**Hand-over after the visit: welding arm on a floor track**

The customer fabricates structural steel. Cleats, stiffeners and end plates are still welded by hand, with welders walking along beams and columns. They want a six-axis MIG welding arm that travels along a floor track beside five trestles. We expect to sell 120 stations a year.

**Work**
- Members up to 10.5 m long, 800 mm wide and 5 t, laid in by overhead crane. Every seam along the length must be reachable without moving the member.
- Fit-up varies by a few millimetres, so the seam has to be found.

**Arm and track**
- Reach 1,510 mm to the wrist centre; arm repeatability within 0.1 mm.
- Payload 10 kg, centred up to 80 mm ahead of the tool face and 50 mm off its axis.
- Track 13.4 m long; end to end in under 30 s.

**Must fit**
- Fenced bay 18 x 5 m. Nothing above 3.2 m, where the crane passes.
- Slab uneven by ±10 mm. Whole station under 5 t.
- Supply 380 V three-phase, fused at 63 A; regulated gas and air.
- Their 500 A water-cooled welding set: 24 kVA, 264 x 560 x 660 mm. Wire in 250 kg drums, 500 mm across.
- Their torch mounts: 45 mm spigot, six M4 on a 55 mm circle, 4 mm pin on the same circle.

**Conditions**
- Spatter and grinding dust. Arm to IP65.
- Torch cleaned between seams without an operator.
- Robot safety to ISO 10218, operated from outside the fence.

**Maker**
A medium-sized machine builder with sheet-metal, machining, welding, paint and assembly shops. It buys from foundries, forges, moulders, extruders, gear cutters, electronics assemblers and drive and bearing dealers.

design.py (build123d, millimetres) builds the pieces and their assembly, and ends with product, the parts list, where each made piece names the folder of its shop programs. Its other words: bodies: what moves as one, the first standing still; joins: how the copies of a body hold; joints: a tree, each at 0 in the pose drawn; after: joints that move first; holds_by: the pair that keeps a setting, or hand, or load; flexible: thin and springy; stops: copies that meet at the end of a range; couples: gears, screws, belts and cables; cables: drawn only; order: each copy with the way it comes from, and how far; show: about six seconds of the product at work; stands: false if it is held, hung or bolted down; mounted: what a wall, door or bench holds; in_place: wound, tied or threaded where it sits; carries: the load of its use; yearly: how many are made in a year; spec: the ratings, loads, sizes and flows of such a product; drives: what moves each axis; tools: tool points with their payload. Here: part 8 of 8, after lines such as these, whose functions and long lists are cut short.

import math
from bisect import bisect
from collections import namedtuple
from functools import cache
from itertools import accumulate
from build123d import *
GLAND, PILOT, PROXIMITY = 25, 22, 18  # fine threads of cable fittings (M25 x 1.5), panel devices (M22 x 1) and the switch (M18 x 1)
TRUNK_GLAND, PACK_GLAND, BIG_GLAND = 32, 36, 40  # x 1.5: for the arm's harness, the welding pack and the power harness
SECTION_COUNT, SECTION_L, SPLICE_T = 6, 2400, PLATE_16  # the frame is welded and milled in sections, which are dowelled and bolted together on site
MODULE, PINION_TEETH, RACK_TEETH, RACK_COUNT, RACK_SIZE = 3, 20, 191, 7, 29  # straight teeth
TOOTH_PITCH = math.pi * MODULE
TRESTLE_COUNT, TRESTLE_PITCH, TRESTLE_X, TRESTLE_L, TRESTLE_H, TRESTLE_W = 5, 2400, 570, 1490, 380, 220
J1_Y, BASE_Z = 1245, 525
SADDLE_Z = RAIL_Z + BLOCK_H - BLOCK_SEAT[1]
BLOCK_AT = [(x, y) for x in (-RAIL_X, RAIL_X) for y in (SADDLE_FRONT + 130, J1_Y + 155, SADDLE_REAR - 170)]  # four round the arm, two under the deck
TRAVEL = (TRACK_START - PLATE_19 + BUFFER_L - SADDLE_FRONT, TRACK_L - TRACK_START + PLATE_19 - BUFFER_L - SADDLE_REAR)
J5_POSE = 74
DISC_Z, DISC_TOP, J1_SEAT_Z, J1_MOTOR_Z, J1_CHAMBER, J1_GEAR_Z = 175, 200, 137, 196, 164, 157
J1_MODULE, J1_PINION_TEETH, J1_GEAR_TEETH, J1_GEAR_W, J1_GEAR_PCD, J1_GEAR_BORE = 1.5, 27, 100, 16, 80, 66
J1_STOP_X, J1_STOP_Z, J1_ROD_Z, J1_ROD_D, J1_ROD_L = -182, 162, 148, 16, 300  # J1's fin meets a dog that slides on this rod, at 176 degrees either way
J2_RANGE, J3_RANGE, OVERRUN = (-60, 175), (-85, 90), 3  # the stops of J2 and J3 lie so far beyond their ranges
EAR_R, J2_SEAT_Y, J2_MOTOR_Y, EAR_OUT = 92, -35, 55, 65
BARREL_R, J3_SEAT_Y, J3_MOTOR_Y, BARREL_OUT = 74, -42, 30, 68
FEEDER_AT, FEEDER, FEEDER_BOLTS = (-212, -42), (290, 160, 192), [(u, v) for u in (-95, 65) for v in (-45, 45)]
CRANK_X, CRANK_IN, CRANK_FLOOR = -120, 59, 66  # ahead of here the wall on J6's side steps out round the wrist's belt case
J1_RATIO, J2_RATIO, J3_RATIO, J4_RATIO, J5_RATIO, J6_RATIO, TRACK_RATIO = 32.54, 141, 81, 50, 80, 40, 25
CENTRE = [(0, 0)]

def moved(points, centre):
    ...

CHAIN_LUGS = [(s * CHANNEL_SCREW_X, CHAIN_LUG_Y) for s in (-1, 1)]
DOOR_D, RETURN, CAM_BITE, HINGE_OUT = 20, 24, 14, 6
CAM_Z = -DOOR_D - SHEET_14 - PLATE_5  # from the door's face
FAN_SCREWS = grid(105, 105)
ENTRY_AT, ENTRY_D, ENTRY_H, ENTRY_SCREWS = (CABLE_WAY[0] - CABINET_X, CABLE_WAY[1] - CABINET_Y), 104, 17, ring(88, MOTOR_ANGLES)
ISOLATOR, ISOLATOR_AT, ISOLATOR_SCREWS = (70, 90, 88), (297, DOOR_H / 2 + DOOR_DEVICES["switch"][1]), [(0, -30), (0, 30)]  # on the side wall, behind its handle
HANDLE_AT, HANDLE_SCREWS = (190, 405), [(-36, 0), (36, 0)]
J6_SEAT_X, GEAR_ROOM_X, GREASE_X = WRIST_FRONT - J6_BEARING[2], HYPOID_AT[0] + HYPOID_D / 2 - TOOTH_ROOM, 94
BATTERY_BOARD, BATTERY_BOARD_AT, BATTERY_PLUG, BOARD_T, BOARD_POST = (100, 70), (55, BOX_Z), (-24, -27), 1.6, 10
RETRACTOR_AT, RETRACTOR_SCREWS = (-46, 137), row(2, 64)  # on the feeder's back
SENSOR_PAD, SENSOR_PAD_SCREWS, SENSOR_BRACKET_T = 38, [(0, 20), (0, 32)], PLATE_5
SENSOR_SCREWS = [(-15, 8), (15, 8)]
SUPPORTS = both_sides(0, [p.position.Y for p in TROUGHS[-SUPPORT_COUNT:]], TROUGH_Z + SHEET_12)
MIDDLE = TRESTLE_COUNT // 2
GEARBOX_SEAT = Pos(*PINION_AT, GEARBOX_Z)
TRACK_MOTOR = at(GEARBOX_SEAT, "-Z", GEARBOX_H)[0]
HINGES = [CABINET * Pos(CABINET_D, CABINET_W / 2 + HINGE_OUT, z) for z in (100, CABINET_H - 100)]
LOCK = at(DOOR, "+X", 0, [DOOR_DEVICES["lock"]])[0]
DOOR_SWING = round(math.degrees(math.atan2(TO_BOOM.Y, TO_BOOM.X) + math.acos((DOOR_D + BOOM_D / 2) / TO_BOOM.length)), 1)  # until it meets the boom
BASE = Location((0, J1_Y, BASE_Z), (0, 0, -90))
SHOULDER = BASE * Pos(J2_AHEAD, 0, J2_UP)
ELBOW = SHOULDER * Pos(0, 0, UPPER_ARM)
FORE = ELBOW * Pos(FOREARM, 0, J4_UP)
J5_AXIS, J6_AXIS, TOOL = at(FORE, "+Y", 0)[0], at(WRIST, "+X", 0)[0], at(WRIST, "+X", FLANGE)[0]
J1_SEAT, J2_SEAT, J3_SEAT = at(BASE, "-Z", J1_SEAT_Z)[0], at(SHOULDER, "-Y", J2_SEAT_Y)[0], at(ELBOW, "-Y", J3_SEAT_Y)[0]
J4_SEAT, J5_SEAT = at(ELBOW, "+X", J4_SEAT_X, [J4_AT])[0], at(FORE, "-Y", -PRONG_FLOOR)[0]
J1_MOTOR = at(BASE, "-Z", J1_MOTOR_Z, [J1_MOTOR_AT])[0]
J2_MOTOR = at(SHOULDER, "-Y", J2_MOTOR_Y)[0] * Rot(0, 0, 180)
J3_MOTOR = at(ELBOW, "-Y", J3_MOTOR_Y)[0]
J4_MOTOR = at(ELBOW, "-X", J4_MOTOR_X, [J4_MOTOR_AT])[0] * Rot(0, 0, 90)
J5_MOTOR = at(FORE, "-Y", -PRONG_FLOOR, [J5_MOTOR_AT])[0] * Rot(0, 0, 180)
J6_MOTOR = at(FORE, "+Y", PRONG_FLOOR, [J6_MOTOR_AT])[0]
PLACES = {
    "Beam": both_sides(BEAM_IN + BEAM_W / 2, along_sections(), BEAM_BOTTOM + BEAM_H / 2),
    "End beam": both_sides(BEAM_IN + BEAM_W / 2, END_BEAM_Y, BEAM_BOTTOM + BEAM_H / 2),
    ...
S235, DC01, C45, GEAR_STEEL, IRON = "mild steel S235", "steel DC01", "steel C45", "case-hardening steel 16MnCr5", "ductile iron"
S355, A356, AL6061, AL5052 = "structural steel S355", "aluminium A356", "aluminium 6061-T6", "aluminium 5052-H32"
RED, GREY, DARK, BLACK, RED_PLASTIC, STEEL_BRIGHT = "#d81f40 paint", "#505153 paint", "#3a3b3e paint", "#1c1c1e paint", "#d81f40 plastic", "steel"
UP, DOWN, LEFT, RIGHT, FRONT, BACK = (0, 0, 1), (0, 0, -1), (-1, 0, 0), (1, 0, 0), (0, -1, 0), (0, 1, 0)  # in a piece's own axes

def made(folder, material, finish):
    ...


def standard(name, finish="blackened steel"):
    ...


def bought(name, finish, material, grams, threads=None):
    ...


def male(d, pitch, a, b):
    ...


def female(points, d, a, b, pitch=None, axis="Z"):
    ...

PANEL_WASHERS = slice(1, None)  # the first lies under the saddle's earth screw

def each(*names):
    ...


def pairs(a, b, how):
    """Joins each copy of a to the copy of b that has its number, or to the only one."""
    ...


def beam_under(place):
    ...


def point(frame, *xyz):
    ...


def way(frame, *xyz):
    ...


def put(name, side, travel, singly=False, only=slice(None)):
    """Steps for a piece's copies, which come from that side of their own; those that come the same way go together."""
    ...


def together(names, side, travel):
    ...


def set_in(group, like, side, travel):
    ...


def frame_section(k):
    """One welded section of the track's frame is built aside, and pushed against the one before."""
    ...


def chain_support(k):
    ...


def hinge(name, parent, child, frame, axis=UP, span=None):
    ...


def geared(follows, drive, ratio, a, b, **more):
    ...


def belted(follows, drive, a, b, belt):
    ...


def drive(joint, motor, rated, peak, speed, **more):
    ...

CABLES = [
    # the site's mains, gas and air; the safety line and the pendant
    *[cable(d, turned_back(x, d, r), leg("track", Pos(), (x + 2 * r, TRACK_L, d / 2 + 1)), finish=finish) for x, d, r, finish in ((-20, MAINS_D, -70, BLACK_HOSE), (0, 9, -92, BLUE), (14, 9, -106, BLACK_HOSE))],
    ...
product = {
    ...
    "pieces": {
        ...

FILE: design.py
        "J6 belt": bought("timing belt HTD 792-3M, 9 wide", "black rubber", "rubber CR", 12),
        "J6 side cover": made("j6_side_cover", AL6061, RED),
        "J6 cover screw": standard("ISO4762 M4x16"),
        "Torch mount": bought("water-cooled robot MIG torch 500 A, 26 degree neck, with collision mount", "aluminium", "aluminium", 700, female(SENSOR_PAD_SCREWS, 5, SENSOR_PAD - 10, SENSOR_PAD, axis="Y")),
        "Torch body": bought("water-cooled robot MIG torch 500 A, 26 degree neck, with collision mount", "aluminium", "aluminium", 350),
        "Torch nut": bought("water-cooled robot MIG torch 500 A, 26 degree neck, with collision mount", "black plastic", "PA6", 60),
        "Torch neck": bought("water-cooled robot MIG torch 500 A, 26 degree neck, with collision mount", "brass", "brass", 220),
        "Nozzle": bought("water-cooled robot MIG torch 500 A, 26 degree neck, with collision mount", "copper", "copper", 110),
        "Torch screw": standard("ISO4762 M4x16"),
        "Sensor bracket": made("sensor_bracket", AL5052, BLACK),
        "Seam sensor": bought("laser seam sensor 24 V 8 W, IP65", "#3a3b3e paint", "aluminium", 480, female(SENSOR_SCREWS, 4, 0, 9)),
        "Sensor screw": standard("ISO4762 M4x10"),
        "Sensor bracket screw": standard("ISO4762 M5x12"),
        "Cable clamp": bought("sliding guide for a 14 conduit", "black plastic", "PA6", 30),
        "Clamp screw": standard("ISO4762 M5x12"),
        "Feeder bracket": made("feeder_bracket", AL5052, BLACK),
        "Feeder bracket screw": standard("ISO4762 M8x20"),
        "Feeder": bought("four-roll MIG feeder 24 V 100 W with gas valve", "#2c2d30 plastic", "ABS", 6200, female(FEEDER_BOLTS, 6, 0, 13) + female(moved(RETRACTOR_SCREWS, RETRACTOR_AT), 5, -FEEDER[0] / 2, 11 - FEEDER[0] / 2, axis="X")),
        "Feeder lid": bought("four-roll MIG feeder 24 V 100 W with gas valve", RED_PLASTIC, "ABS", 800),
        "Feeder screw": standard("ISO4762 M6x20"),
        "Retractor": bought("spring cord reel, 15 N, 0.5 m of cord with a conduit ring", "black plastic", "PA6", 90),
        "Cabinet floor": made("cabinet_floor", DC01, DARK),
        "Cabinet foot": made("cabinet_foot", S235, DARK),
        "Cabinet panel": made("cabinet_panel", S235, "zinc steel"),
        "Cabinet shell": made("cabinet_shell", DC01, DARK),
        "Cabinet roof": made("cabinet_roof", DC01, DARK),
        "Cabinet sill": made("cabinet_sill", DC01, DARK),
        "Panel stud": bought("weld stud M8 x 17 on a collar 16 x 10, for mounting plates", "zinc steel", "steel", 22, male(8, 1.25, 0, 17)),
        "Panel nut": standard("ISO4032 M8", "zinc steel"),
        "Entry plate": bought("split cable entry plate for a 70 hole, nine lines, IP54, with strain relief", "black plastic", "PA6", 130, female(ENTRY_SCREWS, 5, 0, 12)),
        "Entry plate screw": standard("ISO7380 M5x12"),
        "Handle": bought("chest handle 100 x 68", "zinc steel", "steel", 180, female(HANDLE_SCREWS, 5, 0, 8)),
        "Handle screw": standard("ISO7380 M5x8"),
        "Cabinet gland": bought("cable gland M25", "zinc steel", "brass", 60, male(GLAND, 1.5, 0, -26)),
        "Cabinet gland nut": bought("lock nut M25 x 1.5", "zinc steel", "steel", 8, female(CENTRE, GLAND, 0, 5, 1.5)),
        "Power gland": bought("cable gland M40", "zinc steel", "brass", 150, male(BIG_GLAND, 1.5, 0, -26)),
        "Power gland nut": bought("lock nut M40 x 1.5", "zinc steel", "steel", 18, female(CENTRE, BIG_GLAND, 0, 5, 1.5)),
        "Fan": bought("fan 120 x 25, 24 V 4 W, with guard", "black plastic", "PBT-GF30", 180, female(FAN_SCREWS, 4, 0, 10)),
        "Outlet nut": standard("CLINCH M4", "zinc steel"),
        "Air filter": bought("louvred filter with mat and gasket for a 120 fan, IP54", "#2c2d30 plastic", "ABS V0", 70),
        "Fan screw": standard("ISO7380 M4x12"),
        "Release socket": bought("capped socket for a 24 V battery, with break contact and 2 A fuse", "black plastic", "PA6", 40, male(PILOT, 1, 0, -26)),
        "Release button": bought("guarded hold-to-run push button, 24 V 3 A", "#d8b818 plastic", "ABS", 40, male(PILOT, 1, 0, -26)),
        "Release selector": bought("key selector switch, off and seven positions, two poles, 24 V 3 A", "chrome", "zinc", 70, male(PILOT, 1, 0, -26)),
        "Release nut": bought("lock nut M22 x 1", "zinc steel", "steel", 8, female(CENTRE, PILOT, 0, 5, 1)),
        "Breaker": bought("three-pole circuit breaker 400 V 20 A", "light grey plastic", "ABS", 350),
        "Servo drive": bought("AC servo drive 400 V, 5.4 A rated, 17 A peak, with braking resistor, safe torque off and a 24 V 12 W control supply input", "#2c2d30 plastic", "ABS", 1400),
        "Controller": bought("seven-axis motion controller with safety module, 24 V 30 W", "light grey plastic", "ABS", 900),
        "Power supply": bought("power supply 400 V to 24 V 20 A, fused", "aluminium", "ABS", 1100),
        "Contactor": bought("safety contactor 400 V 25 A, four poles, coil 24 V", "light grey plastic", "ABS", 450),
        "Welder contactor": bought("safety contactor 400 V 65 A, coil 24 V", "light grey plastic", "ABS", 1000),
        "Safety relay": bought("two-channel safety relay, 24 V, four force-guided paths of 6 A", "#d8b818 plastic", "ABS", 200),
        "Module screw": standard("ISO4762 M4x8"),
        "Isolator": bought("three-pole switch-disconnector 400 V 100 A, with terminal covers", "light grey plastic", "ABS", 450, female(ISOLATOR_SCREWS, 5, 0, 10)),
        "Isolator screw": standard("ISO7380 M5x10"),
        "Earth bar": bought("earth bar, six terminals for 25 mm2", "brass", "brass", 120),
        "Earth washer": bought("toothed lock washer M5, DIN 6798", "zinc steel", "steel", 0.4),
        "Earth screw": standard("ISO4762 M5x16", "zinc steel"),
        "Board post": bought("hexagon spacer M3 x 10", "brass", "brass", 2, male(3, 0.5, 0, -4.5) + female(CENTRE, 3, BOARD_POST - 6, BOARD_POST)),
        "Brake board": made("brake_board", "FR4", "green plastic"),
        "Brake board screw": standard("ISO7380 M3x6"),
        "Wall cable holder": bought("self-adhesive cable holder 20", "white plastic", "PA6", 4),
        "Cabinet door": made("cabinet_door", DC01, DARK),
        "Hinge pin": bought("weld-on lift-off hinge 60", DARK, "steel", 30),
        "Hinge socket": bought("weld-on lift-off hinge 60", DARK, "steel", 30),
        "Door cable holder": bought("self-adhesive cable holder 20", "white plastic", "PA6", 4),
        "Door seal": bought("self-adhesive hollow door seal 10 x 21", "black rubber", "rubber EPDM", 150),
        "Door earth stud": standard("STUD M5x15", "zinc steel"),
        "Door earth washer": bought("toothed lock washer M5, DIN 6798", "zinc steel", "steel", 0.4),
        "Door earth nut": standard("ISO4032 M5", "zinc steel"),
        "Lamp": bought("pilot lamp 22 mm, 24 V", "#39c9a0 plastic", "ABS", 80, male(PILOT, 1, 0, -26)),
        "Lamp nut": bought("lock nut M22 x 1", "zinc steel", "steel", 8, female(CENTRE, PILOT, 0, 5, 1)),
        "Main switch": bought("door-coupling rotary handle, padlockable, with door interlock", "light grey plastic", "ABS", 80, male(PILOT, 1, 0, -26)),
        "Main switch nut": bought("lock nut M22 x 1", "zinc steel", "steel", 8, female(CENTRE, PILOT, 0, 5, 1)),
        "Stop button": bought("emergency stop button, two channels, 24 V", RED_PLASTIC, "ABS", 80, male(PILOT, 1, 0, -26)),
        "Stop button nut": bought("lock nut M22 x 1", "zinc steel", "steel", 8, female(CENTRE, PILOT, 0, 5, 1)),
        "Door lock": bought("keyed quarter-turn cabinet lock with detent and handle", "chrome", "zinc", 70, male(PILOT, 1, 0, -DOOR_D)),
        "Lock spindle": bought("keyed quarter-turn cabinet lock with detent and handle", "chrome", "zinc", 70, female(CENTRE, 5, CAM_Z, CAM_Z + 11)),
        "Door lock nut": bought("lock nut M22 x 1", "zinc steel", "steel", 8, female(CENTRE, PILOT, 0, 5, 1)),
        "Lock cam": made("lock_cam", S235, "zinc steel"),
        "Cam washer": bought("toothed lock washer M5, DIN 6798", "zinc steel", "steel", 0.4),
        "Cam screw": standard("ISO4762 M5x10"),
        "Cabinet screw": standard("ISO4762 M8x25"),
        "Welder": bought("MIG power source 500 A, 380 V 24 kVA, on its water cooler", "#2c2d30 paint", "steel", 62000),
        "Welder frame": bought("MIG power source 500 A, 380 V 24 kVA, on its water cooler", RED_PLASTIC, "ABS", 3000),
        "Welder panel": bought("MIG power source 500 A, 380 V 24 kVA, on its water cooler", "light grey plastic", "ABS", 400),
        "Coolant tank": bought("MIG power source 500 A, 380 V 24 kVA, on its water cooler", "white plastic", "ABS", 600),
        "Welder screw": standard("ISO4762 M8x12"),
        "Boom foot": made("boom_foot", S235, GREY),
        "Boom": made("boom", S355, GREY),
        "Boom screw": standard("ISO7380 M6x16"),
        "Balancer": bought("spring balancer 1 to 3 kg with tube clip", RED_PLASTIC, "ABS", 650),
        "Boom plug": bought("ribbed tube plug 25 x 4", "black plastic", "LDPE", 4),
        "Wire drum": bought("250 kg pay-off drum of 1.2 mm filler, with hood", "#5a5b5e paint", "card", 260000),
        "Drum hood": bought("250 kg pay-off drum of 1.2 mm filler, with hood", "clear", "PET", 900),
        "Cleaner stand": bought("torch cleaning station: reamer, cutter and sprayer, 24 V, 0.6 MPa", RED, "steel", 6000),
        "Cleaner head": bought("torch cleaning station: reamer, cutter and sprayer, 24 V, 0.6 MPa", "#9a9b9e paint", "steel", 6500),
        "Cleaner sprayer": bought("torch cleaning station: reamer, cutter and sprayer, 24 V, 0.6 MPa", BLACK, "steel", 1200),
        "Cleaner bottle": bought("torch cleaning station: reamer, cutter and sprayer, 24 V, 0.6 MPa", "white plastic", "HDPE", 500),
        "Cleaner screw": standard("ISO4762 M8x20"),
        "Lower flange": made("trestle_flange", S235, GREY),
        "Trestle web": made("trestle_web", S235, GREY),
        "Upper flange": made("trestle_flange", S235, GREY),
        "Trestle end": made("trestle_end", S235, RED),
        "Trestle anchor": bought("chemical anchor M16 with nut and washer", "zinc steel", "steel", 110),
        "Return bar": made("return_bar", S235, GREY),
        "Return lug": bought("cable lug M10 for 95 mm2 welding cable", "copper", "copper", 90),
        "Return lug washer": bought("conical spring washer M10, DIN 6796", "zinc steel", "steel", 6),
        "Return lug screw": standard("ISO4017 M10x25", "zinc steel"),
        "Work clamp": bought("screw clamp for the work return, 500 A", "blackened steel", "steel", 400),
    },
    "bodies": {
        "track": each("Beam", "End beam", "Cross member", "Low member", "Splice plate", "Splice dowel", "Splice bolt", "Splice nut", "Rail pad", "End rail pad",
            "Rack pad", "End rack pad", "Flag", "End plate", "Foot plate", "Gusset", "Floor plate", "Level jam nut", "Level nut", "Level washer",
            "Level top nut", "Level bolt", "Anchor", "Trough", "Channel", "Chain support", "Glide bar", "Glide bar screw", "Trough screw", "Frame earth washer",
            "Frame earth screw", "Energy chain", "Chain lug screw", "Rack", "Rack screw", "Rail", "End rail", "Rail screw", "Stop plate", "Stop stud",
            "Stop nut", "Buffer", "Station foot", "Station post", "Station plate", "Post plug", "Safety box", "Pendant cradle", "Station screw", "Pendant",
            "Guard", "End guard", "Guard screw", "Lower flange", "Trestle web", "Upper flange", "Trestle end", "Trestle anchor", "Return bar", "Return lug", "Return lug washer",
            "Return lug screw", "Work clamp"),
        "carriage": each("Chain bracket", "Guide block", "Saddle", "Pedestal", "Cleaner arm", "Cleaner riser", "Cleaner flange", "Pedestal top", "Bearer",
            "Deck", "Deck rail", "Drum ring", "Oiler axle", "Block screw", "Chain end screw", "Toothed washer", "Saddle earth screw", "Deck grommet", "Gearbox",
            "Gearbox plate", "Gearbox screw", "Gearbox plate washer", "Gearbox plate screw", "Track stator", "Track brake", "Track encoder", "Track motor screw",
            "Overtravel switch", "Overtravel switch nut", "Oil pump", "Pump screw", "Tower bracket", "Signal tower", "Signal tower nut", "Bracket screw",
            "J1 reducer output", "Base", "J1 cable tube", "Deck plug", "J1 stop dog", "J1 crush tube", "J1 stop rod", "J1 rod screw", "J1 output screw",
            "Base dowel", "Base screw", "Box post", "Connector box", "Board standoff", "Box earth stud", "Box earth washer", "Box earth nut", "Pack junction",
            "Pack junction nut", "Base socket", "Base socket nut", "Signal socket", "Signal socket nut", "Battery board", "Battery board screw",
            "Connector box screw", "Cabinet floor", "Cabinet foot", "Cabinet panel", "Cabinet shell", "Cabinet roof", "Cabinet sill", "Door seal", "Panel stud",
            "Panel nut", "Entry plate", "Entry plate screw", "Handle", "Handle screw", "Cabinet gland", "Cabinet gland nut", "Power gland", "Power gland nut",
            "Fan", "Outlet nut", "Air filter", "Fan screw", "Release socket", "Release button", "Release selector", "Release nut", "Breaker", "Servo drive",
            "Controller", "Power supply", "Contactor", "Welder contactor", "Safety relay", "Module screw", "Isolator", "Isolator screw", "Earth bar",
            "Earth washer", "Earth screw", "Board post", "Brake board", "Brake board screw", "Wall cable holder", "Hinge pin", "Cabinet screw", "Welder",
            "Welder frame", "Welder panel", "Coolant tank", "Welder screw", "Boom foot", "Boom", "Boom screw", "Balancer", "Boom plug", "Wire drum", "Drum hood",
            "Cleaner stand", "Cleaner head", "Cleaner sprayer", "Cleaner bottle", "Cleaner screw"),
        "oiler": each("Oiler wheel"),
        "pinion": each("Gearbox output", "Pinion", "Pinion washer", "Pinion screw"),
        "track rotor": each("Gearbox input", "Track rotor"),
        "turret": each("Turret", "J1 tube seal", "J1 reducer case", "J1 O-ring", "J1 case screw", "J1 motor O-ring", "J1 stator", "J1 brake", "J1 encoder",
            "J1 motor screw", "J2 reducer case", "J2 O-ring", "J2 case screw", "J2 motor O-ring", "J2 stator", "J2 brake", "J2 encoder", "J2 motor screw",
            "Turret grease plug", "Harness clamp", "Harness clamp screw", "Turret cover", "Harness gland", "Turret cover screw", "Pack gland", "Conduit gland"),
        "J1 gear": each("J1 reducer input", "J1 gear", "J1 gear screw"),
        "J1 rotor": each("J1 rotor", "J1 pinion", "J1 pinion screw"),
        "upper arm": each("J2 reducer output", "Upper arm", "Stop pad", "J2 dowel", "J2 bolt ring", "J2 output screw", "J3 reducer output", "J3 output screw",
            "J3 dowel", "J3 bolt ring"),
        "J2 rotor": each("J2 reducer input", "J2 rotor", "J2 input screw"),
        "elbow": each("Elbow housing", "J3 reducer case", "J3 O-ring", "J3 case screw", "J3 motor O-ring", "Elbow grease plug", "J3 stator", "J3 brake",
            "J3 encoder", "J3 motor screw", "J4 reducer case", "J4 O-ring", "J4 case screw", "J4 bearing outer ring", "J4 retainer", "J4 retainer screw",
            "J4 motor plate", "J4 stator", "J4 brake", "J4 encoder", "J4 motor screw", "J4 plate washer", "J4 plate screw", "J4 belt", "Rear plate",
            "Rear plate screw", "J4 tube seal", "Harness splitter", "Harness splitter nut", "Cable clamp", "Clamp screw", "Feeder bracket",
            "Feeder bracket screw", "Feeder", "Feeder lid", "Feeder screw", "Retractor"),
        "J3 rotor": each("J3 reducer input", "J3 rotor", "J3 input screw"),
        "forearm": each("J4 reducer output", "J4 cable tube", "Forearm", "Blanking plug", "J4 output screw", "J5 bearing inner ring", "J5 reducer case",
            "J5 case screw", "Trunnion", "Inner shaft bearing outer ring", "Outer shaft bearing outer ring", "Trunnion screw", "J5 motor plate", "J5 stator",
            "J5 brake", "J5 encoder", "J5 motor screw", "J5 plate washer", "J5 plate screw", "J5 belt", "J5 side cover", "J5 cover screw", "J6 motor plate",
            "J6 stator", "J6 brake", "J6 encoder", "J6 motor screw", "J6 plate washer", "J6 plate screw", "J6 belt", "J6 side cover", "J6 cover screw"),
        "J4 sleeve": each("J4 reducer input", "J4 sleeve", "J4 bearing inner ring", "J4 snap ring", "J4 pulley", "J4 pulley screw"),
        "J4 rotor": each("J4 rotor", "J4 motor pulley", "J4 motor pulley screw"),
        "wrist": each("Wrist body", "J6 cable tube", "Pinion seal", "Pinion bearing outer ring", "Pinion shim", "Pinion cap", "Pinion cap screw",
            "J6 wrist belt", "Belt case", "Idler stud", "Belt case dowel", "Belt case diamond pin", "Belt case screw", "J5 bearing outer ring", "J6 bearing outer ring", "Nose cap",
            "Nose cap screw", "J6 seal", "Wrist grease plug", "J5 reducer output", "J5 output screw", "Tail bearing outer ring", "Tail shim", "Idler screw",
            "Key way plug"),
        "J6 pinion": each("Hypoid pinion", "Pinion bearing inner ring", "Hypoid pulley", "Hypoid pulley screw", "Tail bearing inner ring"),
        "flange": each("Tool flange", "J6 bearing inner ring", "Wheel shim", "Hypoid wheel", "Wheel seal", "Hypoid wheel screw", "Tool pin", "Torch mount",
            "Torch body", "Torch nut", "Torch neck", "Nozzle", "Torch screw", "Sensor bracket", "Seam sensor", "Sensor screw", "Sensor bracket screw"),
        "idler": each("Idler roller"),
        "J5 input": each("J5 reducer input", "J5 pulley", "J5 pulley screw"),
        "countershaft": each("Inner shaft bearing inner ring", "Countershaft", "Outer shaft bearing inner ring", "Inner shaft pulley",
            "Inner shaft pulley screw", "Outer shaft pulley", "Outer shaft pulley screw"),
        "J5 rotor": each("J5 rotor", "J5 motor pulley", "J5 motor pulley screw"),
        "J6 rotor": each("J6 rotor", "J6 motor pulley", "J6 motor pulley screw"),
        "door": each("Cabinet door", "Hinge socket", "Door cable holder", "Door earth stud", "Door earth washer", "Door earth nut", "Lamp", "Lamp nut",
            "Main switch", "Main switch nut", "Stop button", "Stop button nut", "Door lock", "Door lock nut"),
        "lock": each("Lock spindle", "Lock cam", "Cam washer", "Cam screw"),
    },
    "joins": [
        # all track and carriage seams: MAG fillets and butts
        *[[copy, beam_under(p), "weld"] for name in ("Rail pad", "End rail pad", "Rack pad", "End rack pad", "Foot plate", "Gusset") for copy, p in zip(each(name), PLACES[name])],
        *[[copy, beam_under(p * Pos(x, 0, 0)), "weld"] for name in ("Cross member", "Low member", "Splice plate", "End plate") for copy, p in zip(each(name), PLACES[name]) for x in (-1, 1)],
        *pairs("Gusset", "Foot plate", "weld"),
        *pairs("Flag", "End rail pad", "weld"),
        *[[copy, f"Splice plate-{k - k % 2 + 1}", "press"] for k, copy in enumerate(each("Splice dowel"))],
        *pairs("Pendant", "Pendant cradle", "rests"),
        *pairs("Station post", "Station foot", "weld"),
        *pairs("Station plate", "Station post", "weld"),
        *pairs("Post plug", "Station post", "press"),
        *pairs("Pedestal", "Saddle", "weld"),
        *pairs("Cleaner arm", "Pedestal", "weld"),
        *pairs("Cleaner arm", "Saddle", "weld"),
        *pairs("Cleaner riser", "Cleaner arm", "weld"),
        *pairs("Cleaner flange", "Cleaner riser", "weld"),
        *pairs("Pedestal top", "Pedestal", "weld"),
        *pairs("Bearer", "Saddle", "weld"),
        *pairs("Bearer", "Deck", "weld"),
        *pairs("Deck rail", "Deck", "weld"),
        *pairs("Drum ring", "Deck", "weld"),
        *pairs("Deck grommet", "Deck", "press"),
        *pairs("Base dowel", "Pedestal top", "press"),
        *pairs("J1 tube seal", "Turret", "press"),
        *pairs("J1 cable tube", "Base", "press"),
        *pairs("Deck plug", "Base", "press"),
        *pairs("Board standoff", "Connector box", "press"),
        *pairs("Box earth stud", "Connector box", "press"),
        *pairs("J2 dowel", "Upper arm", "press"),
        *pairs("J3 dowel", "Upper arm", "press"),
        *pairs("J4 sleeve", "J4 reducer input", "press"),
        *pairs("J4 bearing inner ring", "J4 sleeve", "press"),
        *pairs("J4 snap ring", "J4 sleeve", "snap"),
        *pairs("J4 bearing outer ring", "Elbow housing", "press"),
        *pairs("J4 cable tube", "J4 reducer output", "press"),
        *pairs("J4 tube seal", "Rear plate", "press"),
        *pairs("Blanking plug", "Forearm", "press"),
        *pairs("J6 cable tube", "Wrist body", "press"),
        *pairs("Pinion seal", "Wrist body", "press"),
        *pairs("Pinion bearing inner ring", "Hypoid pinion", "press"),
        *pairs("Pinion bearing outer ring", "Wrist body", "press"),
        *pairs("Tail bearing inner ring", "Hypoid pinion", "press"),
        *pairs("Tail bearing outer ring", "Belt case", "press"),
        *pairs("Wheel seal", "Hypoid wheel", "press"),
        *pairs("Tool pin", "Tool flange", "press"),
        *pairs("Belt case dowel", "Belt case", "press"),
        *pairs("Belt case diamond pin", "Belt case", "press"),
        *pairs("J5 bearing outer ring", "Belt case", "press"),
        *pairs("J6 bearing inner ring", "Tool flange", "press"),
        *pairs("J6 bearing outer ring", "Wrist body", "press"),
        *pairs("J6 seal", "Nose cap", "press"),
        *pairs("Inner shaft bearing inner ring", "Countershaft", "press"),
        *pairs("Inner shaft bearing outer ring", "Trunnion", "press"),
        *pairs("Outer shaft bearing inner ring", "Countershaft", "press"),
        *pairs("Outer shaft bearing outer ring", "Trunnion", "press"),
        *pairs("Cabinet foot", "Cabinet floor", "weld"),
        *pairs("Cabinet shell", "Cabinet floor", "weld"),
        *pairs("Cabinet roof", "Cabinet shell", "weld"),
        ["Cabinet sill-1", "Cabinet floor-1", "weld"],
        ["Cabinet sill-2", "Cabinet roof-1", "weld"],
        *pairs("Panel stud", "Cabinet shell", "weld"),
        *pairs("Outlet nut", "Cabinet shell", "press"),
        *pairs("Door seal", "Cabinet shell", "glue"),
        *pairs("Wall cable holder", "Cabinet shell", "glue"),
        *pairs("Hinge socket", "Cabinet door", "weld"),
        *pairs("Hinge pin", "Cabinet shell", "weld"),
        *pairs("Door cable holder", "Cabinet door", "glue"),
        *pairs("Door earth stud", "Cabinet door", "press"),
        *pairs("Boom", "Boom foot", "weld"),
        *pairs("Balancer", "Boom", "clamp"),
        *pairs("Boom plug", "Boom", "press"),
        *pairs("Wire drum", "Deck", "rests"),
        *pairs("Lower flange", "Trestle web", "weld"),
        *pairs("Upper flange", "Trestle web", "weld"),
        *pairs("Return bar", "Trestle web", "weld"),
        *[j for name in ("Lower flange", "Trestle web", "Upper flange") for j in pairs("Trestle end", name, "weld")],
        ["Work clamp-1", f"Upper flange-{MIDDLE + 1}", "clamp"],
    ],

    # The ranges are those of the bare arm. On the carriage, the controller keeps it clear of cleaner, welder and track.
    "joints": [
        {"name": "track", "type": "slide", "on": "track", "moves": "carriage", "at": [0, J1_Y, SADDLE_Z], "axis": [0, 1, 0], "range": list(TRAVEL)},
        hinge("J1", "carriage", "turret", BASE * Pos(0, 0, J1_SEAT_Z), UP, [-175, 175]),
        hinge("J2", "turret", "upper arm", SHOULDER * Pos(0, J2_SEAT_Y, 0), BACK, list(J2_RANGE)),
        hinge("J3", "upper arm", "elbow", ELBOW * Pos(0, J3_SEAT_Y, 0), FRONT, list(J3_RANGE)),
        hinge("J4", "elbow", "forearm", J4_SEAT, UP, [-150, 150]),
        hinge("J5", "forearm", "wrist", FORE, FRONT, [J5_POSE - 130, J5_POSE + 105]),
        hinge("J6", "wrist", "flange", J6_AXIS * Pos(0, 0, J6_SEAT_X), UP, [-220, 220]),
        hinge("pinion", "carriage", "pinion", GEARBOX_SEAT),
        hinge("oiler", "carriage", "oiler", PLACES["Oiler wheel"][0]),
        hinge("track rotor", "carriage", "track rotor", TRACK_MOTOR, DOWN),
        hinge("J1 gear", "turret", "J1 gear", J1_SEAT, DOWN),
        hinge("J1 rotor", "turret", "J1 rotor", J1_MOTOR, DOWN),
        hinge("J2 rotor", "turret", "J2 rotor", J2_MOTOR, DOWN),
        hinge("J3 rotor", "elbow", "J3 rotor", J3_MOTOR),
        hinge("J4 sleeve", "elbow", "J4 sleeve", PLACES["J4 bearing inner ring"][0]),
        hinge("J4 rotor", "elbow", "J4 rotor", J4_MOTOR, DOWN),
        hinge("J5 input", "forearm", "J5 input", J5_SEAT),
        hinge("J5 rotor", "forearm", "J5 rotor", J5_MOTOR),
        hinge("J6 pinion", "wrist", "J6 pinion", PLACES["Pinion bearing inner ring"][0]),
        hinge("idler", "wrist", "idler", PLACES["Idler roller"][0]),
        hinge("countershaft", "forearm", "countershaft", J5_AXIS * Pos(0, 0, CRANK_IN)),
        hinge("J6 rotor", "forearm", "J6 rotor", J6_MOTOR),
        {**hinge("door", "carriage", "door", HINGES[0], UP, [0, DOOR_SWING]), "after": {"lock": 90}, "holds_by": "hand"},
        {**hinge("lock", "door", "lock", LOCK, UP, [0, 90]), "holds_by": ["Door lock-1", "Lock spindle-1"]},
    ],
    "stops": [
        {"joint": "track", "at": TRAVEL[0], "between": ["Saddle-1", "Buffer-1"]},
        {"joint": "track", "at": TRAVEL[1], "between": ["Saddle-1", "Buffer-3"]},
        {"joint": "door", "at": 0, "between": ["Cabinet door-1", "Cabinet shell-1"]},
        {"joint": "door", "at": DOOR_SWING, "between": ["Cabinet door-1", "Boom-1"]},
    ],
    "couples": [
        geared("pinion", "track", 360 / (TOOTH_PITCH * PINION_TEETH), "Pinion", "Rack", unit=True),
        geared("oiler", "track", 360 / (TOOTH_PITCH * PINION_TEETH), "Oiler wheel", "Rack", unit=True),
        geared("track rotor", "pinion", TRACK_RATIO, "Gearbox input", "Gearbox output", unit=True),
        geared("J1 gear", "J1", -J1_RATIO, "J1 reducer input", "J1 reducer output", unit=True),
        geared("J1 rotor", "J1 gear", -J1_GEAR_TEETH / J1_PINION_TEETH, "J1 pinion", "J1 gear"),
        geared("J2 rotor", "J2", J2_RATIO, "J2 reducer input", "J2 reducer output", unit=True),
        geared("J3 rotor", "J3", -J3_RATIO, "J3 reducer input", "J3 reducer output", unit=True),
        geared("J4 sleeve", "J4", -J4_RATIO, "J4 reducer input", "J4 reducer output", unit=True),
        belted("J4 rotor", "J4 sleeve", "J4 motor pulley", "J4 pulley", "J4 belt"),
        geared("J5 input", "J5", -J5_RATIO, "J5 reducer input", "J5 reducer output", unit=True),
        belted("J5 rotor", "J5 input", "J5 motor pulley", "J5 pulley", "J5 belt"),
        geared("J6 pinion", "J6", J6_RATIO, "Hypoid pinion", "Hypoid wheel", unit=True),
        belted("countershaft", "J6 pinion", "Inner shaft pulley", "Hypoid pulley", "J6 wrist belt"),
        {**belted("idler", "J6 pinion", "Idler roller", "Hypoid pulley", "J6 wrist belt"), "crossed": True},
        belted("J6 rotor", "countershaft", "J6 motor pulley", "Outer shaft pulley", "J6 belt"),
    ],
    # Rated and peak: the motor through its gearing at 70 to 90% efficiency (hypoid 60%), or what the reducer or belt bears where that is less.
    "drives": [
        drive("track", "Track", 2400, 7200, 500),
        drive("J1", "J1", 490, 1225, 172),
        drive("J2", "J2", 600, 1500, 135),
        drive("J3", "J3", 205, 610, 259),
        drive("J4", "J4", 72, 215, 294),
        drive("J5", "J5", 24, 51, 294),
        drive("J6", "J6", 14, 22, 427, **{"with": "J5"}),
    ],
    "tools": [{"on": "Tool flange-1", "at": point(TOOL, 0, 0, 0), "payload_kg": 10}],
    "stands": False,
    "mounted": each("Floor plate", "Station foot", "Anchor", "Trestle end", "Trestle anchor"),  # track, post and trestles are anchored to the floor
    "carries": [{"on": each("Upper flange"), "newtons": 50000}],
    "cables": CABLES,
    "order": [
        # track frame
        *[step for k in range(SECTION_COUNT) for step in frame_section(k)],
        *put("Splice dowel", UP, 40),
        *put("Splice bolt", UP, 52),
        *put("Splice nut", UP, 22),
        *put("Floor plate", RIGHT, 100),
        *put("Level jam nut", RIGHT, 80),
        *put("Level nut", RIGHT, 80),
        *put("Level washer", UP, 20),
        *put("Level top nut", UP, 20),
        *put("Level bolt", UP, 102),
        {"group": "station post", "steps": [
            *put("Station foot", UP, 300),
            *put("Station post", UP, 300),
            *put("Station plate", RIGHT, 50),
            *put("Post plug", UP, 20),
        ]},
        set_in("station post", "Station post", UP, 100),
        *put("Anchor", UP, 30),
        # trough, racks, rails and stops
        *[{"put": [copy], "path": [[0, 0, 1], [12, 0, 0], [0, 620, 0], [0, 0, 300]]} for copy in each("Trough")],
        *[{"put": [copy], "path": [[0, 0, 65], [-6, 0, 0], [0, 0, 240]]} for copy in each("Channel")],
        *[step for k in range(1, len(SUPPORTS) + 1) for step in chain_support(k)],
        *put("Trough screw", UP, 14),
        *put("Frame earth washer", UP, 20),
        *put("Frame earth screw", UP, 10),
        *together(["Energy chain", "Chain bracket"], UP, 200),
        *[{"put": [copy], "path": [[0, 0, 160], [1.5 * x, 0, 0], [0, 0, 150]]} for copy, (x, _) in zip(each("Chain lug screw"), CHAIN_LUGS)],
        *put("Rack", UP, 200, singly=True),
        *put("Rack screw", UP, 37),
        *put("Rail", UP, 100, singly=True),
        *put("End rail", UP, 100, singly=True),
        *put("Rail screw", UP, 27),
        *[{"put": [f"Guide block-{k + 1}"], "from": [0, -1, 0], "travel": BLOCK_AT[k][1] + 100} for k in (2, 5, 1, 4, 0, 3)],
        *put("Stop plate", UP, 300),
        *put("Stop stud", UP, 102),
        *put("Stop nut", UP, 55),
        *put("Buffer", UP, 25),
        *put("Safety box", UP, 30),
        *put("Pendant cradle", UP, 30),
        *put("Station screw", UP, 14),
        *put("Pendant", BACK, 180),
        # carriage
        {"group": "carriage frame", "steps": [
            *put("Saddle", UP, 300),
            *put("Pedestal", UP, 300),
            *put("Cleaner arm", UP, 300),
            *put("Cleaner riser", BACK, 200),
            *put("Cleaner flange", UP, 300),
            *put("Pedestal top", UP, 300),
            *put("Bearer", UP, 300),
            *put("Deck", UP, 300),
            *put("Deck rail", DOWN, 50),
            *put("Drum ring", UP, 300),
            *together(["Oiler axle", "Oiler wheel"], DOWN, 25),
        ]},
        set_in("carriage frame", "Saddle", UP, 400),
        *put("Block screw", UP, 150),
        *put("Chain end screw", UP, 150),
        {"put": ["Toothed washer-1"], "path": [[0, 0, 5], [0, 500, 0]]},
        *put("Saddle earth screw", UP, 150),
        *put("Deck grommet", UP, 20),
        {"group": "track drive", "steps": [
            *together(["Gearbox", "Gearbox output", "Gearbox input"], UP, 100),
            *put("Gearbox plate", DOWN, 130),
            *put("Gearbox screw", UP, 27),
            *put("Pinion", DOWN, 40),
            *put("Pinion washer", UP, 20),
            *put("Pinion screw", UP, 22),
        ]},
        set_in("track drive", "Gearbox", UP, 150),
        *put("Gearbox plate washer", UP, 20),
        *put("Gearbox plate screw", UP, 32),
        *together(["Track stator", "Track rotor", "Track brake", "Track encoder"], DOWN, 60),
        *put("Track motor screw", UP, 22),
        *put("Overtravel switch", UP, 100),
        *put("Overtravel switch nut", UP, 28),
        *put("Oil pump", UP, 100),
        *put("Pump screw", UP, 22),
        {"group": "signal tower", "steps": [
            *put("Tower bracket", UP, 300),
            *put("Signal tower", UP, 40),
            *put("Signal tower nut", UP, 28),
        ]},
        set_in("signal tower", "Tower bracket", UP, 200),
        *put("Bracket screw", UP, 14),
        *put("Guard", RIGHT, 120),
        *put("End guard", RIGHT, 120),
        *put("Guard screw", UP, 12),
        # base and turret, built on the bench
        {"group": "J1", "steps": [
            *put("Turret", UP, 300),
            *put("J1 tube seal", DOWN, 60),
            {"group": "J1 reducer", "steps": [
                *together(["J1 reducer case", "J1 reducer output", "J1 reducer input", "J1 O-ring"], UP, 100),
                *put("J1 gear", UP, 30),
                *put("J1 gear screw", UP, 22),
            ]},
            set_in("J1 reducer", "Turret", DOWN, 80),
            *put("J1 case screw", UP, 37),
            {"group": "base", "steps": [
                *put("Base", UP, 300),
                *put("J1 cable tube", UP, 120),
                *put("Deck plug", UP, 25),
                *put("J1 stop dog", UP, 45),
                {"put": each("J1 crush tube"), "from": list(UP), "travel": 45},
                *put("J1 stop rod", UP, J1_ROD_L + 10),
                *put("J1 rod screw", UP, 12),
            ]},
            set_in("base", "Base", DOWN, 150),
            *put("J1 output screw", UP, 37),
        ]},
        *put("Base dowel", UP, 30),
        set_in("J1", "Base", UP, 100),
        *put("Base screw", UP, 47),
        *put("Box post", UP, 20),
        {"group": "connector box", "steps": [
            *put("Connector box", UP, 300),
            *put("Board standoff", DOWN, 15),
            *put("Box earth stud", DOWN, 20),
            *put("Box earth washer", UP, 20),
            *put("Box earth nut", UP, 20),
            *put("Pack junction", UP, 40),
            *put("Pack junction nut", UP, 28),
            *put("Base socket", UP, 40),
            *put("Base socket nut", UP, 28),
            *put("Signal socket", UP, 40),
            *put("Signal socket nut", UP, 28),
            *put("Battery board", UP, 120),
            *put("Battery board screw", UP, 8),
        ]},
        set_in("connector box", "Connector box", LEFT, 110),
        *put("Connector box screw", UP, 12),
        *put("J1 motor O-ring", DOWN, 20),
        {"group": "J1 motor", "steps": [
            *together(["J1 stator", "J1 rotor", "J1 brake", "J1 encoder"], DOWN, 60),
            *put("J1 pinion", UP, 30),
            *put("J1 pinion screw", UP, 14),
        ]},
        set_in("J1 motor", "Turret", UP, 60),
        *put("J1 motor screw", UP, 24),
        # shoulder and upper arm
        *together(["J2 reducer case", "J2 reducer output", "J2 O-ring"], UP, 80),
        *put("J2 case screw", UP, 37),
        *put("J2 motor O-ring", DOWN, 20),
        {"group": "J2 motor", "steps": [
            *together(["J2 stator", "J2 rotor", "J2 brake", "J2 encoder"], DOWN, 70),
            *put("J2 reducer input", UP, 30),
            *put("J2 input screw", UP, 85),
        ]},
        set_in("J2 motor", "J2 stator", DOWN, 140),
        *put("J2 motor screw", UP, 27),
        *put("Turret grease plug", UP, 12),
        *put("Harness clamp", UP, 40),
        *put("Harness clamp screw", UP, 16),
        {"group": "turret cover", "steps": [
            *put("Turret cover", UP, 300),
            *put("Harness gland", UP, 40),
        ]},
        set_in("turret cover", "Turret", UP, 200),
        *put("Turret cover screw", UP, 18),
        *put("Pack gland", UP, 40),
        *put("Conduit gland", UP, 40),
        *put("Upper arm", FRONT, 60),
        *put("Stop pad", UP, 12),
        *put("J2 dowel", UP, 40),
        *put("J2 bolt ring", UP, 60),
        *put("J2 output screw", UP, 47),
        # elbow, built on the bench
        {"group": "elbow", "steps": [
            *put("Elbow housing", UP, 300),
            *together(["J3 reducer case", "J3 reducer output", "J3 O-ring"], UP, 80),
            *put("J3 case screw", UP, 32),
            *put("J3 motor O-ring", DOWN, 20),
            *put("Elbow grease plug", UP, 12),
            {"group": "J3 motor", "steps": [
                *together(["J3 stator", "J3 rotor", "J3 brake", "J3 encoder"], DOWN, 70),
                *put("J3 reducer input", UP, 30),
                *put("J3 input screw", UP, 65),
            ]},
            set_in("J3 motor", "J3 stator", DOWN, 140),
            *put("J3 motor screw", UP, 22),
            *together(["J4 reducer case", "J4 reducer output", "J4 O-ring"], UP, 60),
            *put("J4 case screw", UP, 27),
            {"group": "J4 input", "steps": [
                *put("J4 sleeve", DOWN, 170),
                *put("J4 reducer input", UP, 30),
                *together(["J4 bearing inner ring", "J4 bearing outer ring"], DOWN, 50),
                *put("J4 snap ring", UP, 30),
                *put("J4 retainer", UP, 30),
                *put("J4 pulley", DOWN, 30),
                *put("J4 pulley screw", UP, 16),
            ]},
            set_in("J4 input", "J4 sleeve", DOWN, 200),
            *put("J4 retainer screw", UP, 35),
            {"group": "J4 motor", "steps": [
                *put("J4 motor plate", UP, 300),
                *together(["J4 stator", "J4 rotor", "J4 brake", "J4 encoder"], DOWN, 40),
                *put("J4 motor screw", UP, 16),
                *put("J4 motor pulley", UP, 30),
                *put("J4 motor pulley screw", UP, 16),
            ]},
            set_in("J4 motor", "J4 stator", DOWN, 40),
            *put("J4 plate washer", UP, 20),
            *put("J4 plate screw", UP, 18),
            {"put": ["J4 belt-1"], "in_place": "wound"},
            *put("J4 cable tube", UP, 220),
            *put("Rear plate", LEFT, 30),
            *put("Rear plate screw", UP, 18),
            *put("J4 tube seal", DOWN, 20),
            *put("Harness splitter", UP, 40),
            *put("Harness splitter nut", UP, 28),
        ]},
        set_in("elbow", "Elbow housing", BACK, 60),
        *put("J3 dowel", UP, 40),
        *put("J3 bolt ring", UP, 60),
        *put("J3 output screw", UP, 42),
        # forearm and wrist
        *put("Forearm", RIGHT, 40),
        *put("Blanking plug", UP, 25),
        *put("J4 output screw", UP, 37),
        {"group": "wrist", "steps": [
            *put("Wrist body", UP, 300),
            *put("J6 cable tube", UP, 60),
            {"group": "hypoid pinion", "steps": [
                *put("Hypoid pinion", UP, 300),
                *together(["Pinion bearing inner ring", "Pinion bearing outer ring"], DOWN, 20),
            ]},
            set_in("hypoid pinion", "Hypoid pinion", DOWN, 120),
            *put("Pinion seal", UP, 30),
            *put("Hypoid pulley", UP, 30),
            *put("Hypoid pulley screw", UP, 16),
            *together(["Tail bearing inner ring", "Tail bearing outer ring"], UP, 20),  # the pinion's head end still lies open, and stands on the anvil
            *put("Pinion shim", DOWN, 20),
            *put("Pinion cap", UP, 20),
            *put("Pinion cap screw", UP, 10),
            *put("Inner shaft pulley", UP, 20),
            {"put": ["J6 wrist belt-1"], "in_place": "wound"},  # slack, over both pulleys, in plain sight
            {"group": "belt case", "steps": [
                *put("Belt case", BACK, 30),
                *put("Tail shim", DOWN, 30),
                *together(["Idler stud", "Idler roller"], DOWN, 20),
                *put("Idler screw", UP, 14),
            ]},
            set_in("belt case", "Belt case", BACK, 30),
            *put("Belt case dowel", UP, 30),
            *put("Belt case diamond pin", UP, 30),
            *put("Belt case screw", UP, 22),
            *together(["J5 bearing inner ring", "J5 bearing outer ring"], UP, 20),
            {"group": "flange", "steps": [
                *put("Tool flange", UP, 300),
                *together(["J6 bearing inner ring", "J6 bearing outer ring"], DOWN, 30),
                *put("Wheel shim", DOWN, 30),
                *put("Hypoid wheel", DOWN, 30),
                *put("Wheel seal", DOWN, 20),
                *put("Hypoid wheel screw", UP, 42),
                *put("Tool pin", DOWN, 12),
            ]},
            set_in("flange", "Tool flange", UP, 40),
            *put("Nose cap", UP, 30),
            *put("Nose cap screw", UP, 18),
            *put("J6 seal", UP, 20),
            *put("Wrist grease plug", UP, 12),
        ]},
        set_in("wrist", "Wrist body", RIGHT, 120),
        *together(["J5 reducer case", "J5 reducer output", "J5 reducer input"], UP, 40),
        *put("J5 case screw", UP, 18),
        *put("J5 output screw", UP, 22),
        *put("J5 pulley", UP, 30),
        *put("J5 pulley screw", UP, 16),
        {"group": "trunnion", "steps": [
            *put("Trunnion", UP, 300),
            *together(["Inner shaft bearing inner ring", "Inner shaft bearing outer ring"], DOWN, 20),
            *put("Countershaft", UP, 60),
            *together(["Outer shaft bearing inner ring", "Outer shaft bearing outer ring"], UP, 20),
        ]},
        set_in("trunnion", "Trunnion", UP, 50),
        *put("Trunnion screw", UP, 14),
        *put("Inner shaft pulley screw", UP, 36),
        *put("Key way plug", UP, 8),
        *put("Outer shaft pulley", UP, 30),
        *put("Outer shaft pulley screw", UP, 16),
        {"group": "J5 motor", "steps": [
            *put("J5 motor plate", UP, 300),
            *together(["J5 stator", "J5 rotor", "J5 brake", "J5 encoder"], DOWN, 40),
            *put("J5 motor screw", UP, 12),
            *put("J5 motor pulley", UP, 30),
            *put("J5 motor pulley screw", UP, 16),
        ]},
        set_in("J5 motor", "J5 stator", UP, 140),
        *put("J5 plate washer", UP, 20),
        *put("J5 plate screw", UP, 14),
        {"put": ["J5 belt-1"], "in_place": "wound"},
        *put("J5 side cover", FRONT, 30),
        *put("J5 cover screw", UP, 18),
        {"group": "J6 motor", "steps": [
            *put("J6 motor plate", UP, 300),
            *together(["J6 stator", "J6 rotor", "J6 brake", "J6 encoder"], DOWN, 40),
            *put("J6 motor screw", UP, 12),
            *put("J6 motor pulley", UP, 30),
            *put("J6 motor pulley screw", UP, 16),
        ]},
        set_in("J6 motor", "J6 stator", UP, 140),
        *put("J6 plate washer", UP, 20),
        *put("J6 plate screw", UP, 14),
        {"put": ["J6 belt-1"], "in_place": "wound"},
        *put("J6 side cover", BACK, 30),
        *put("J6 cover screw", UP, 18),
        # welding set
        *together(["Torch mount", "Torch body", "Torch nut", "Torch neck", "Nozzle"], UP, 20),
        *put("Torch screw", UP, 18),
        {"group": "sensor", "steps": [
            *put("Sensor bracket", UP, 300),
            *put("Seam sensor", UP, 20),
            *put("Sensor screw", UP, 12),
        ]},
        set_in("sensor", "Sensor bracket", BACK, 60),
        *put("Sensor bracket screw", UP, 14),
        *put("Cable clamp", UP, 20),
        *put("Feeder bracket", LEFT, 150),
        *put("Feeder bracket screw", UP, 22),
        *together(["Feeder", "Feeder lid"], UP, 60),
        *put("Feeder screw", UP, 22),
        *put("Retractor", UP, 20),
        *put("Clamp screw", UP, 14),
        # cabinet, built on the bench
        {"group": "cabinet", "steps": [
            *put("Cabinet floor", UP, 300),
            *put("Cabinet foot", DOWN, 30),
            *put("Cabinet shell", UP, 550),
            *put("Outlet nut", UP, 20),
            *put("Panel stud", UP, 360),
            *put("Cabinet roof", UP, 30),
            *put("Cabinet sill", RIGHT, 30),
            *put("Cabinet panel", RIGHT, 360),
            *put("Toothed washer", UP, 20, only=PANEL_WASHERS),
            *put("Panel nut", UP, 20),
            {"put": ["Entry plate-1"], "path": [[0, 0, 40], [300, 0, 0]]},
            *put("Entry plate screw", UP, 14),
            *put("Handle", UP, 20),
            *[{"put": [copy], "path": [[0, 50 * way(p, *UP)[1], 0], [250, 0, 0]]} for copy, p in zip(each("Handle screw"), PLACES["Handle screw"])],
            *put("Cabinet gland", UP, 40),
            *put("Cabinet gland nut", UP, 28),
            *put("Power gland", UP, 40),
            *put("Power gland nut", UP, 28),
            {"put": ["Fan-1"], "path": [[0, -30, 0], [300, 0, 0]]},
            *put("Air filter", UP, 20),
            *put("Fan screw", UP, 24),
            *put("Release socket", UP, 40),
            *put("Release button", UP, 40),
            *put("Release selector", UP, 40),
            *put("Release nut", UP, 28),
            *put("Breaker", UP, 360),
            *put("Servo drive", UP, 360),
            *put("Controller", UP, 360),
            *put("Power supply", UP, 360),
            *put("Contactor", UP, 360),
            *put("Welder contactor", UP, 360),
            *put("Safety relay", UP, 360),
            *put("Module screw", UP, 10),
            {"put": ["Isolator-1"], "path": [[0, 40, 0], [120, 0, 0]]},
            *put("Isolator screw", UP, 12),
            *put("Earth bar", UP, 360),
            *put("Earth washer", UP, 20),
            *put("Earth screw", UP, 18),
            *put("Board post", UP, 20),
            *put("Brake board", UP, 350),
            *put("Brake board screw", UP, 8),
            {"put": each("Wall cable holder"), "path": [[0, -40, 0], [140, 0, 0]]},
            {"group": "door", "steps": [
                *put("Cabinet door", UP, 300),
                *together(["Hinge pin", "Hinge socket"], BACK, 20),
                *put("Door cable holder", UP, 20),
                *put("Door earth stud", DOWN, 20),
                *put("Door earth washer", UP, 20),
                *put("Door earth nut", UP, 20),
                *put("Lamp", UP, 40),
                *put("Lamp nut", UP, 28),
                *put("Main switch", UP, 40),
                *put("Main switch nut", UP, 28),
                *put("Stop button", UP, 40),
                *put("Stop button nut", UP, 28),
                *together(["Door lock", "Lock spindle"], UP, 40),
                *put("Door lock nut", UP, 28),
                *put("Lock cam", DOWN, 20),
                *put("Cam washer", UP, 20),
                *put("Cam screw", UP, 12),
            ]},
            {"put": ["@door"], "path": [[0, CAM_BITE + 2, 0], [60, 0, 0]]},
            {"put": ["Door seal-1"], "in_place": "wound"},  # a strip off the roll, laid round the frame with the door open, once the hinges are welded
        ]},
        set_in("cabinet", "Cabinet shell", UP, 100),
        *put("Cabinet screw", UP, 27),
        # welder, boom, drum and cleaner
        *together(["Welder", "Welder frame", "Welder panel", "Coolant tank"], UP, 100),
        *put("Welder screw", UP, 14),
        {"group": "boom", "steps": [
            *put("Boom foot", UP, 300),
            *put("Boom", UP, 30),
        ]},
        set_in("boom", "Boom", UP, 30),
        *put("Boom screw", UP, 18),
        *put("Balancer", LEFT, 200),
        *put("Boom plug", UP, 20),
        *together(["Wire drum", "Drum hood"], UP, 100),
        *together(["Cleaner stand", "Cleaner head", "Cleaner sprayer", "Cleaner bottle"], UP, 40),
        *put("Cleaner screw", UP, 420),
        # trestles
        *put("Lower flange", UP, 300),
        *put("Trestle web", UP, 300),
        *put("Upper flange", UP, 300),
        *put("Trestle end", UP, 600),
        *put("Return bar", BACK, TRESTLE_W),
        *[{"put": each("Trestle anchor")[k::2], "path": [[0, 0, 30], [0, s * TRESTLE_W, 0]]} for k, s in enumerate((-1, 1))],  # in under the upper flange, from either side
        *put("Return lug", UP, TRESTLE_W),
        *put("Return lug washer", UP, TRESTLE_W),
        *put("Return lug screw", UP, TRESTLE_W),
        *put("Work clamp", BACK, 50),
    ],
    "show": [
        {"move": {"track": 900, "J1": 90, "J3": 20}, "seconds": 1.2},
        {"move": {"J2": 30, "J3": -2, "J4": 20, "J5": 45, "J6": 60}, "seconds": 1.1},
        {"move": {"track": 6000}, "seconds": 2.4, "steady": True},
        {"move": {"J2": 0, "J3": 0, "J4": 0, "J5": 0, "J6": 0}, "seconds": 0.8},
        {"move": {"track": 0, "J1": 0}, "seconds": 1.5},
    ],
    "spec": {"grams": 4580000, "volts": 380, "ip": 65},
}
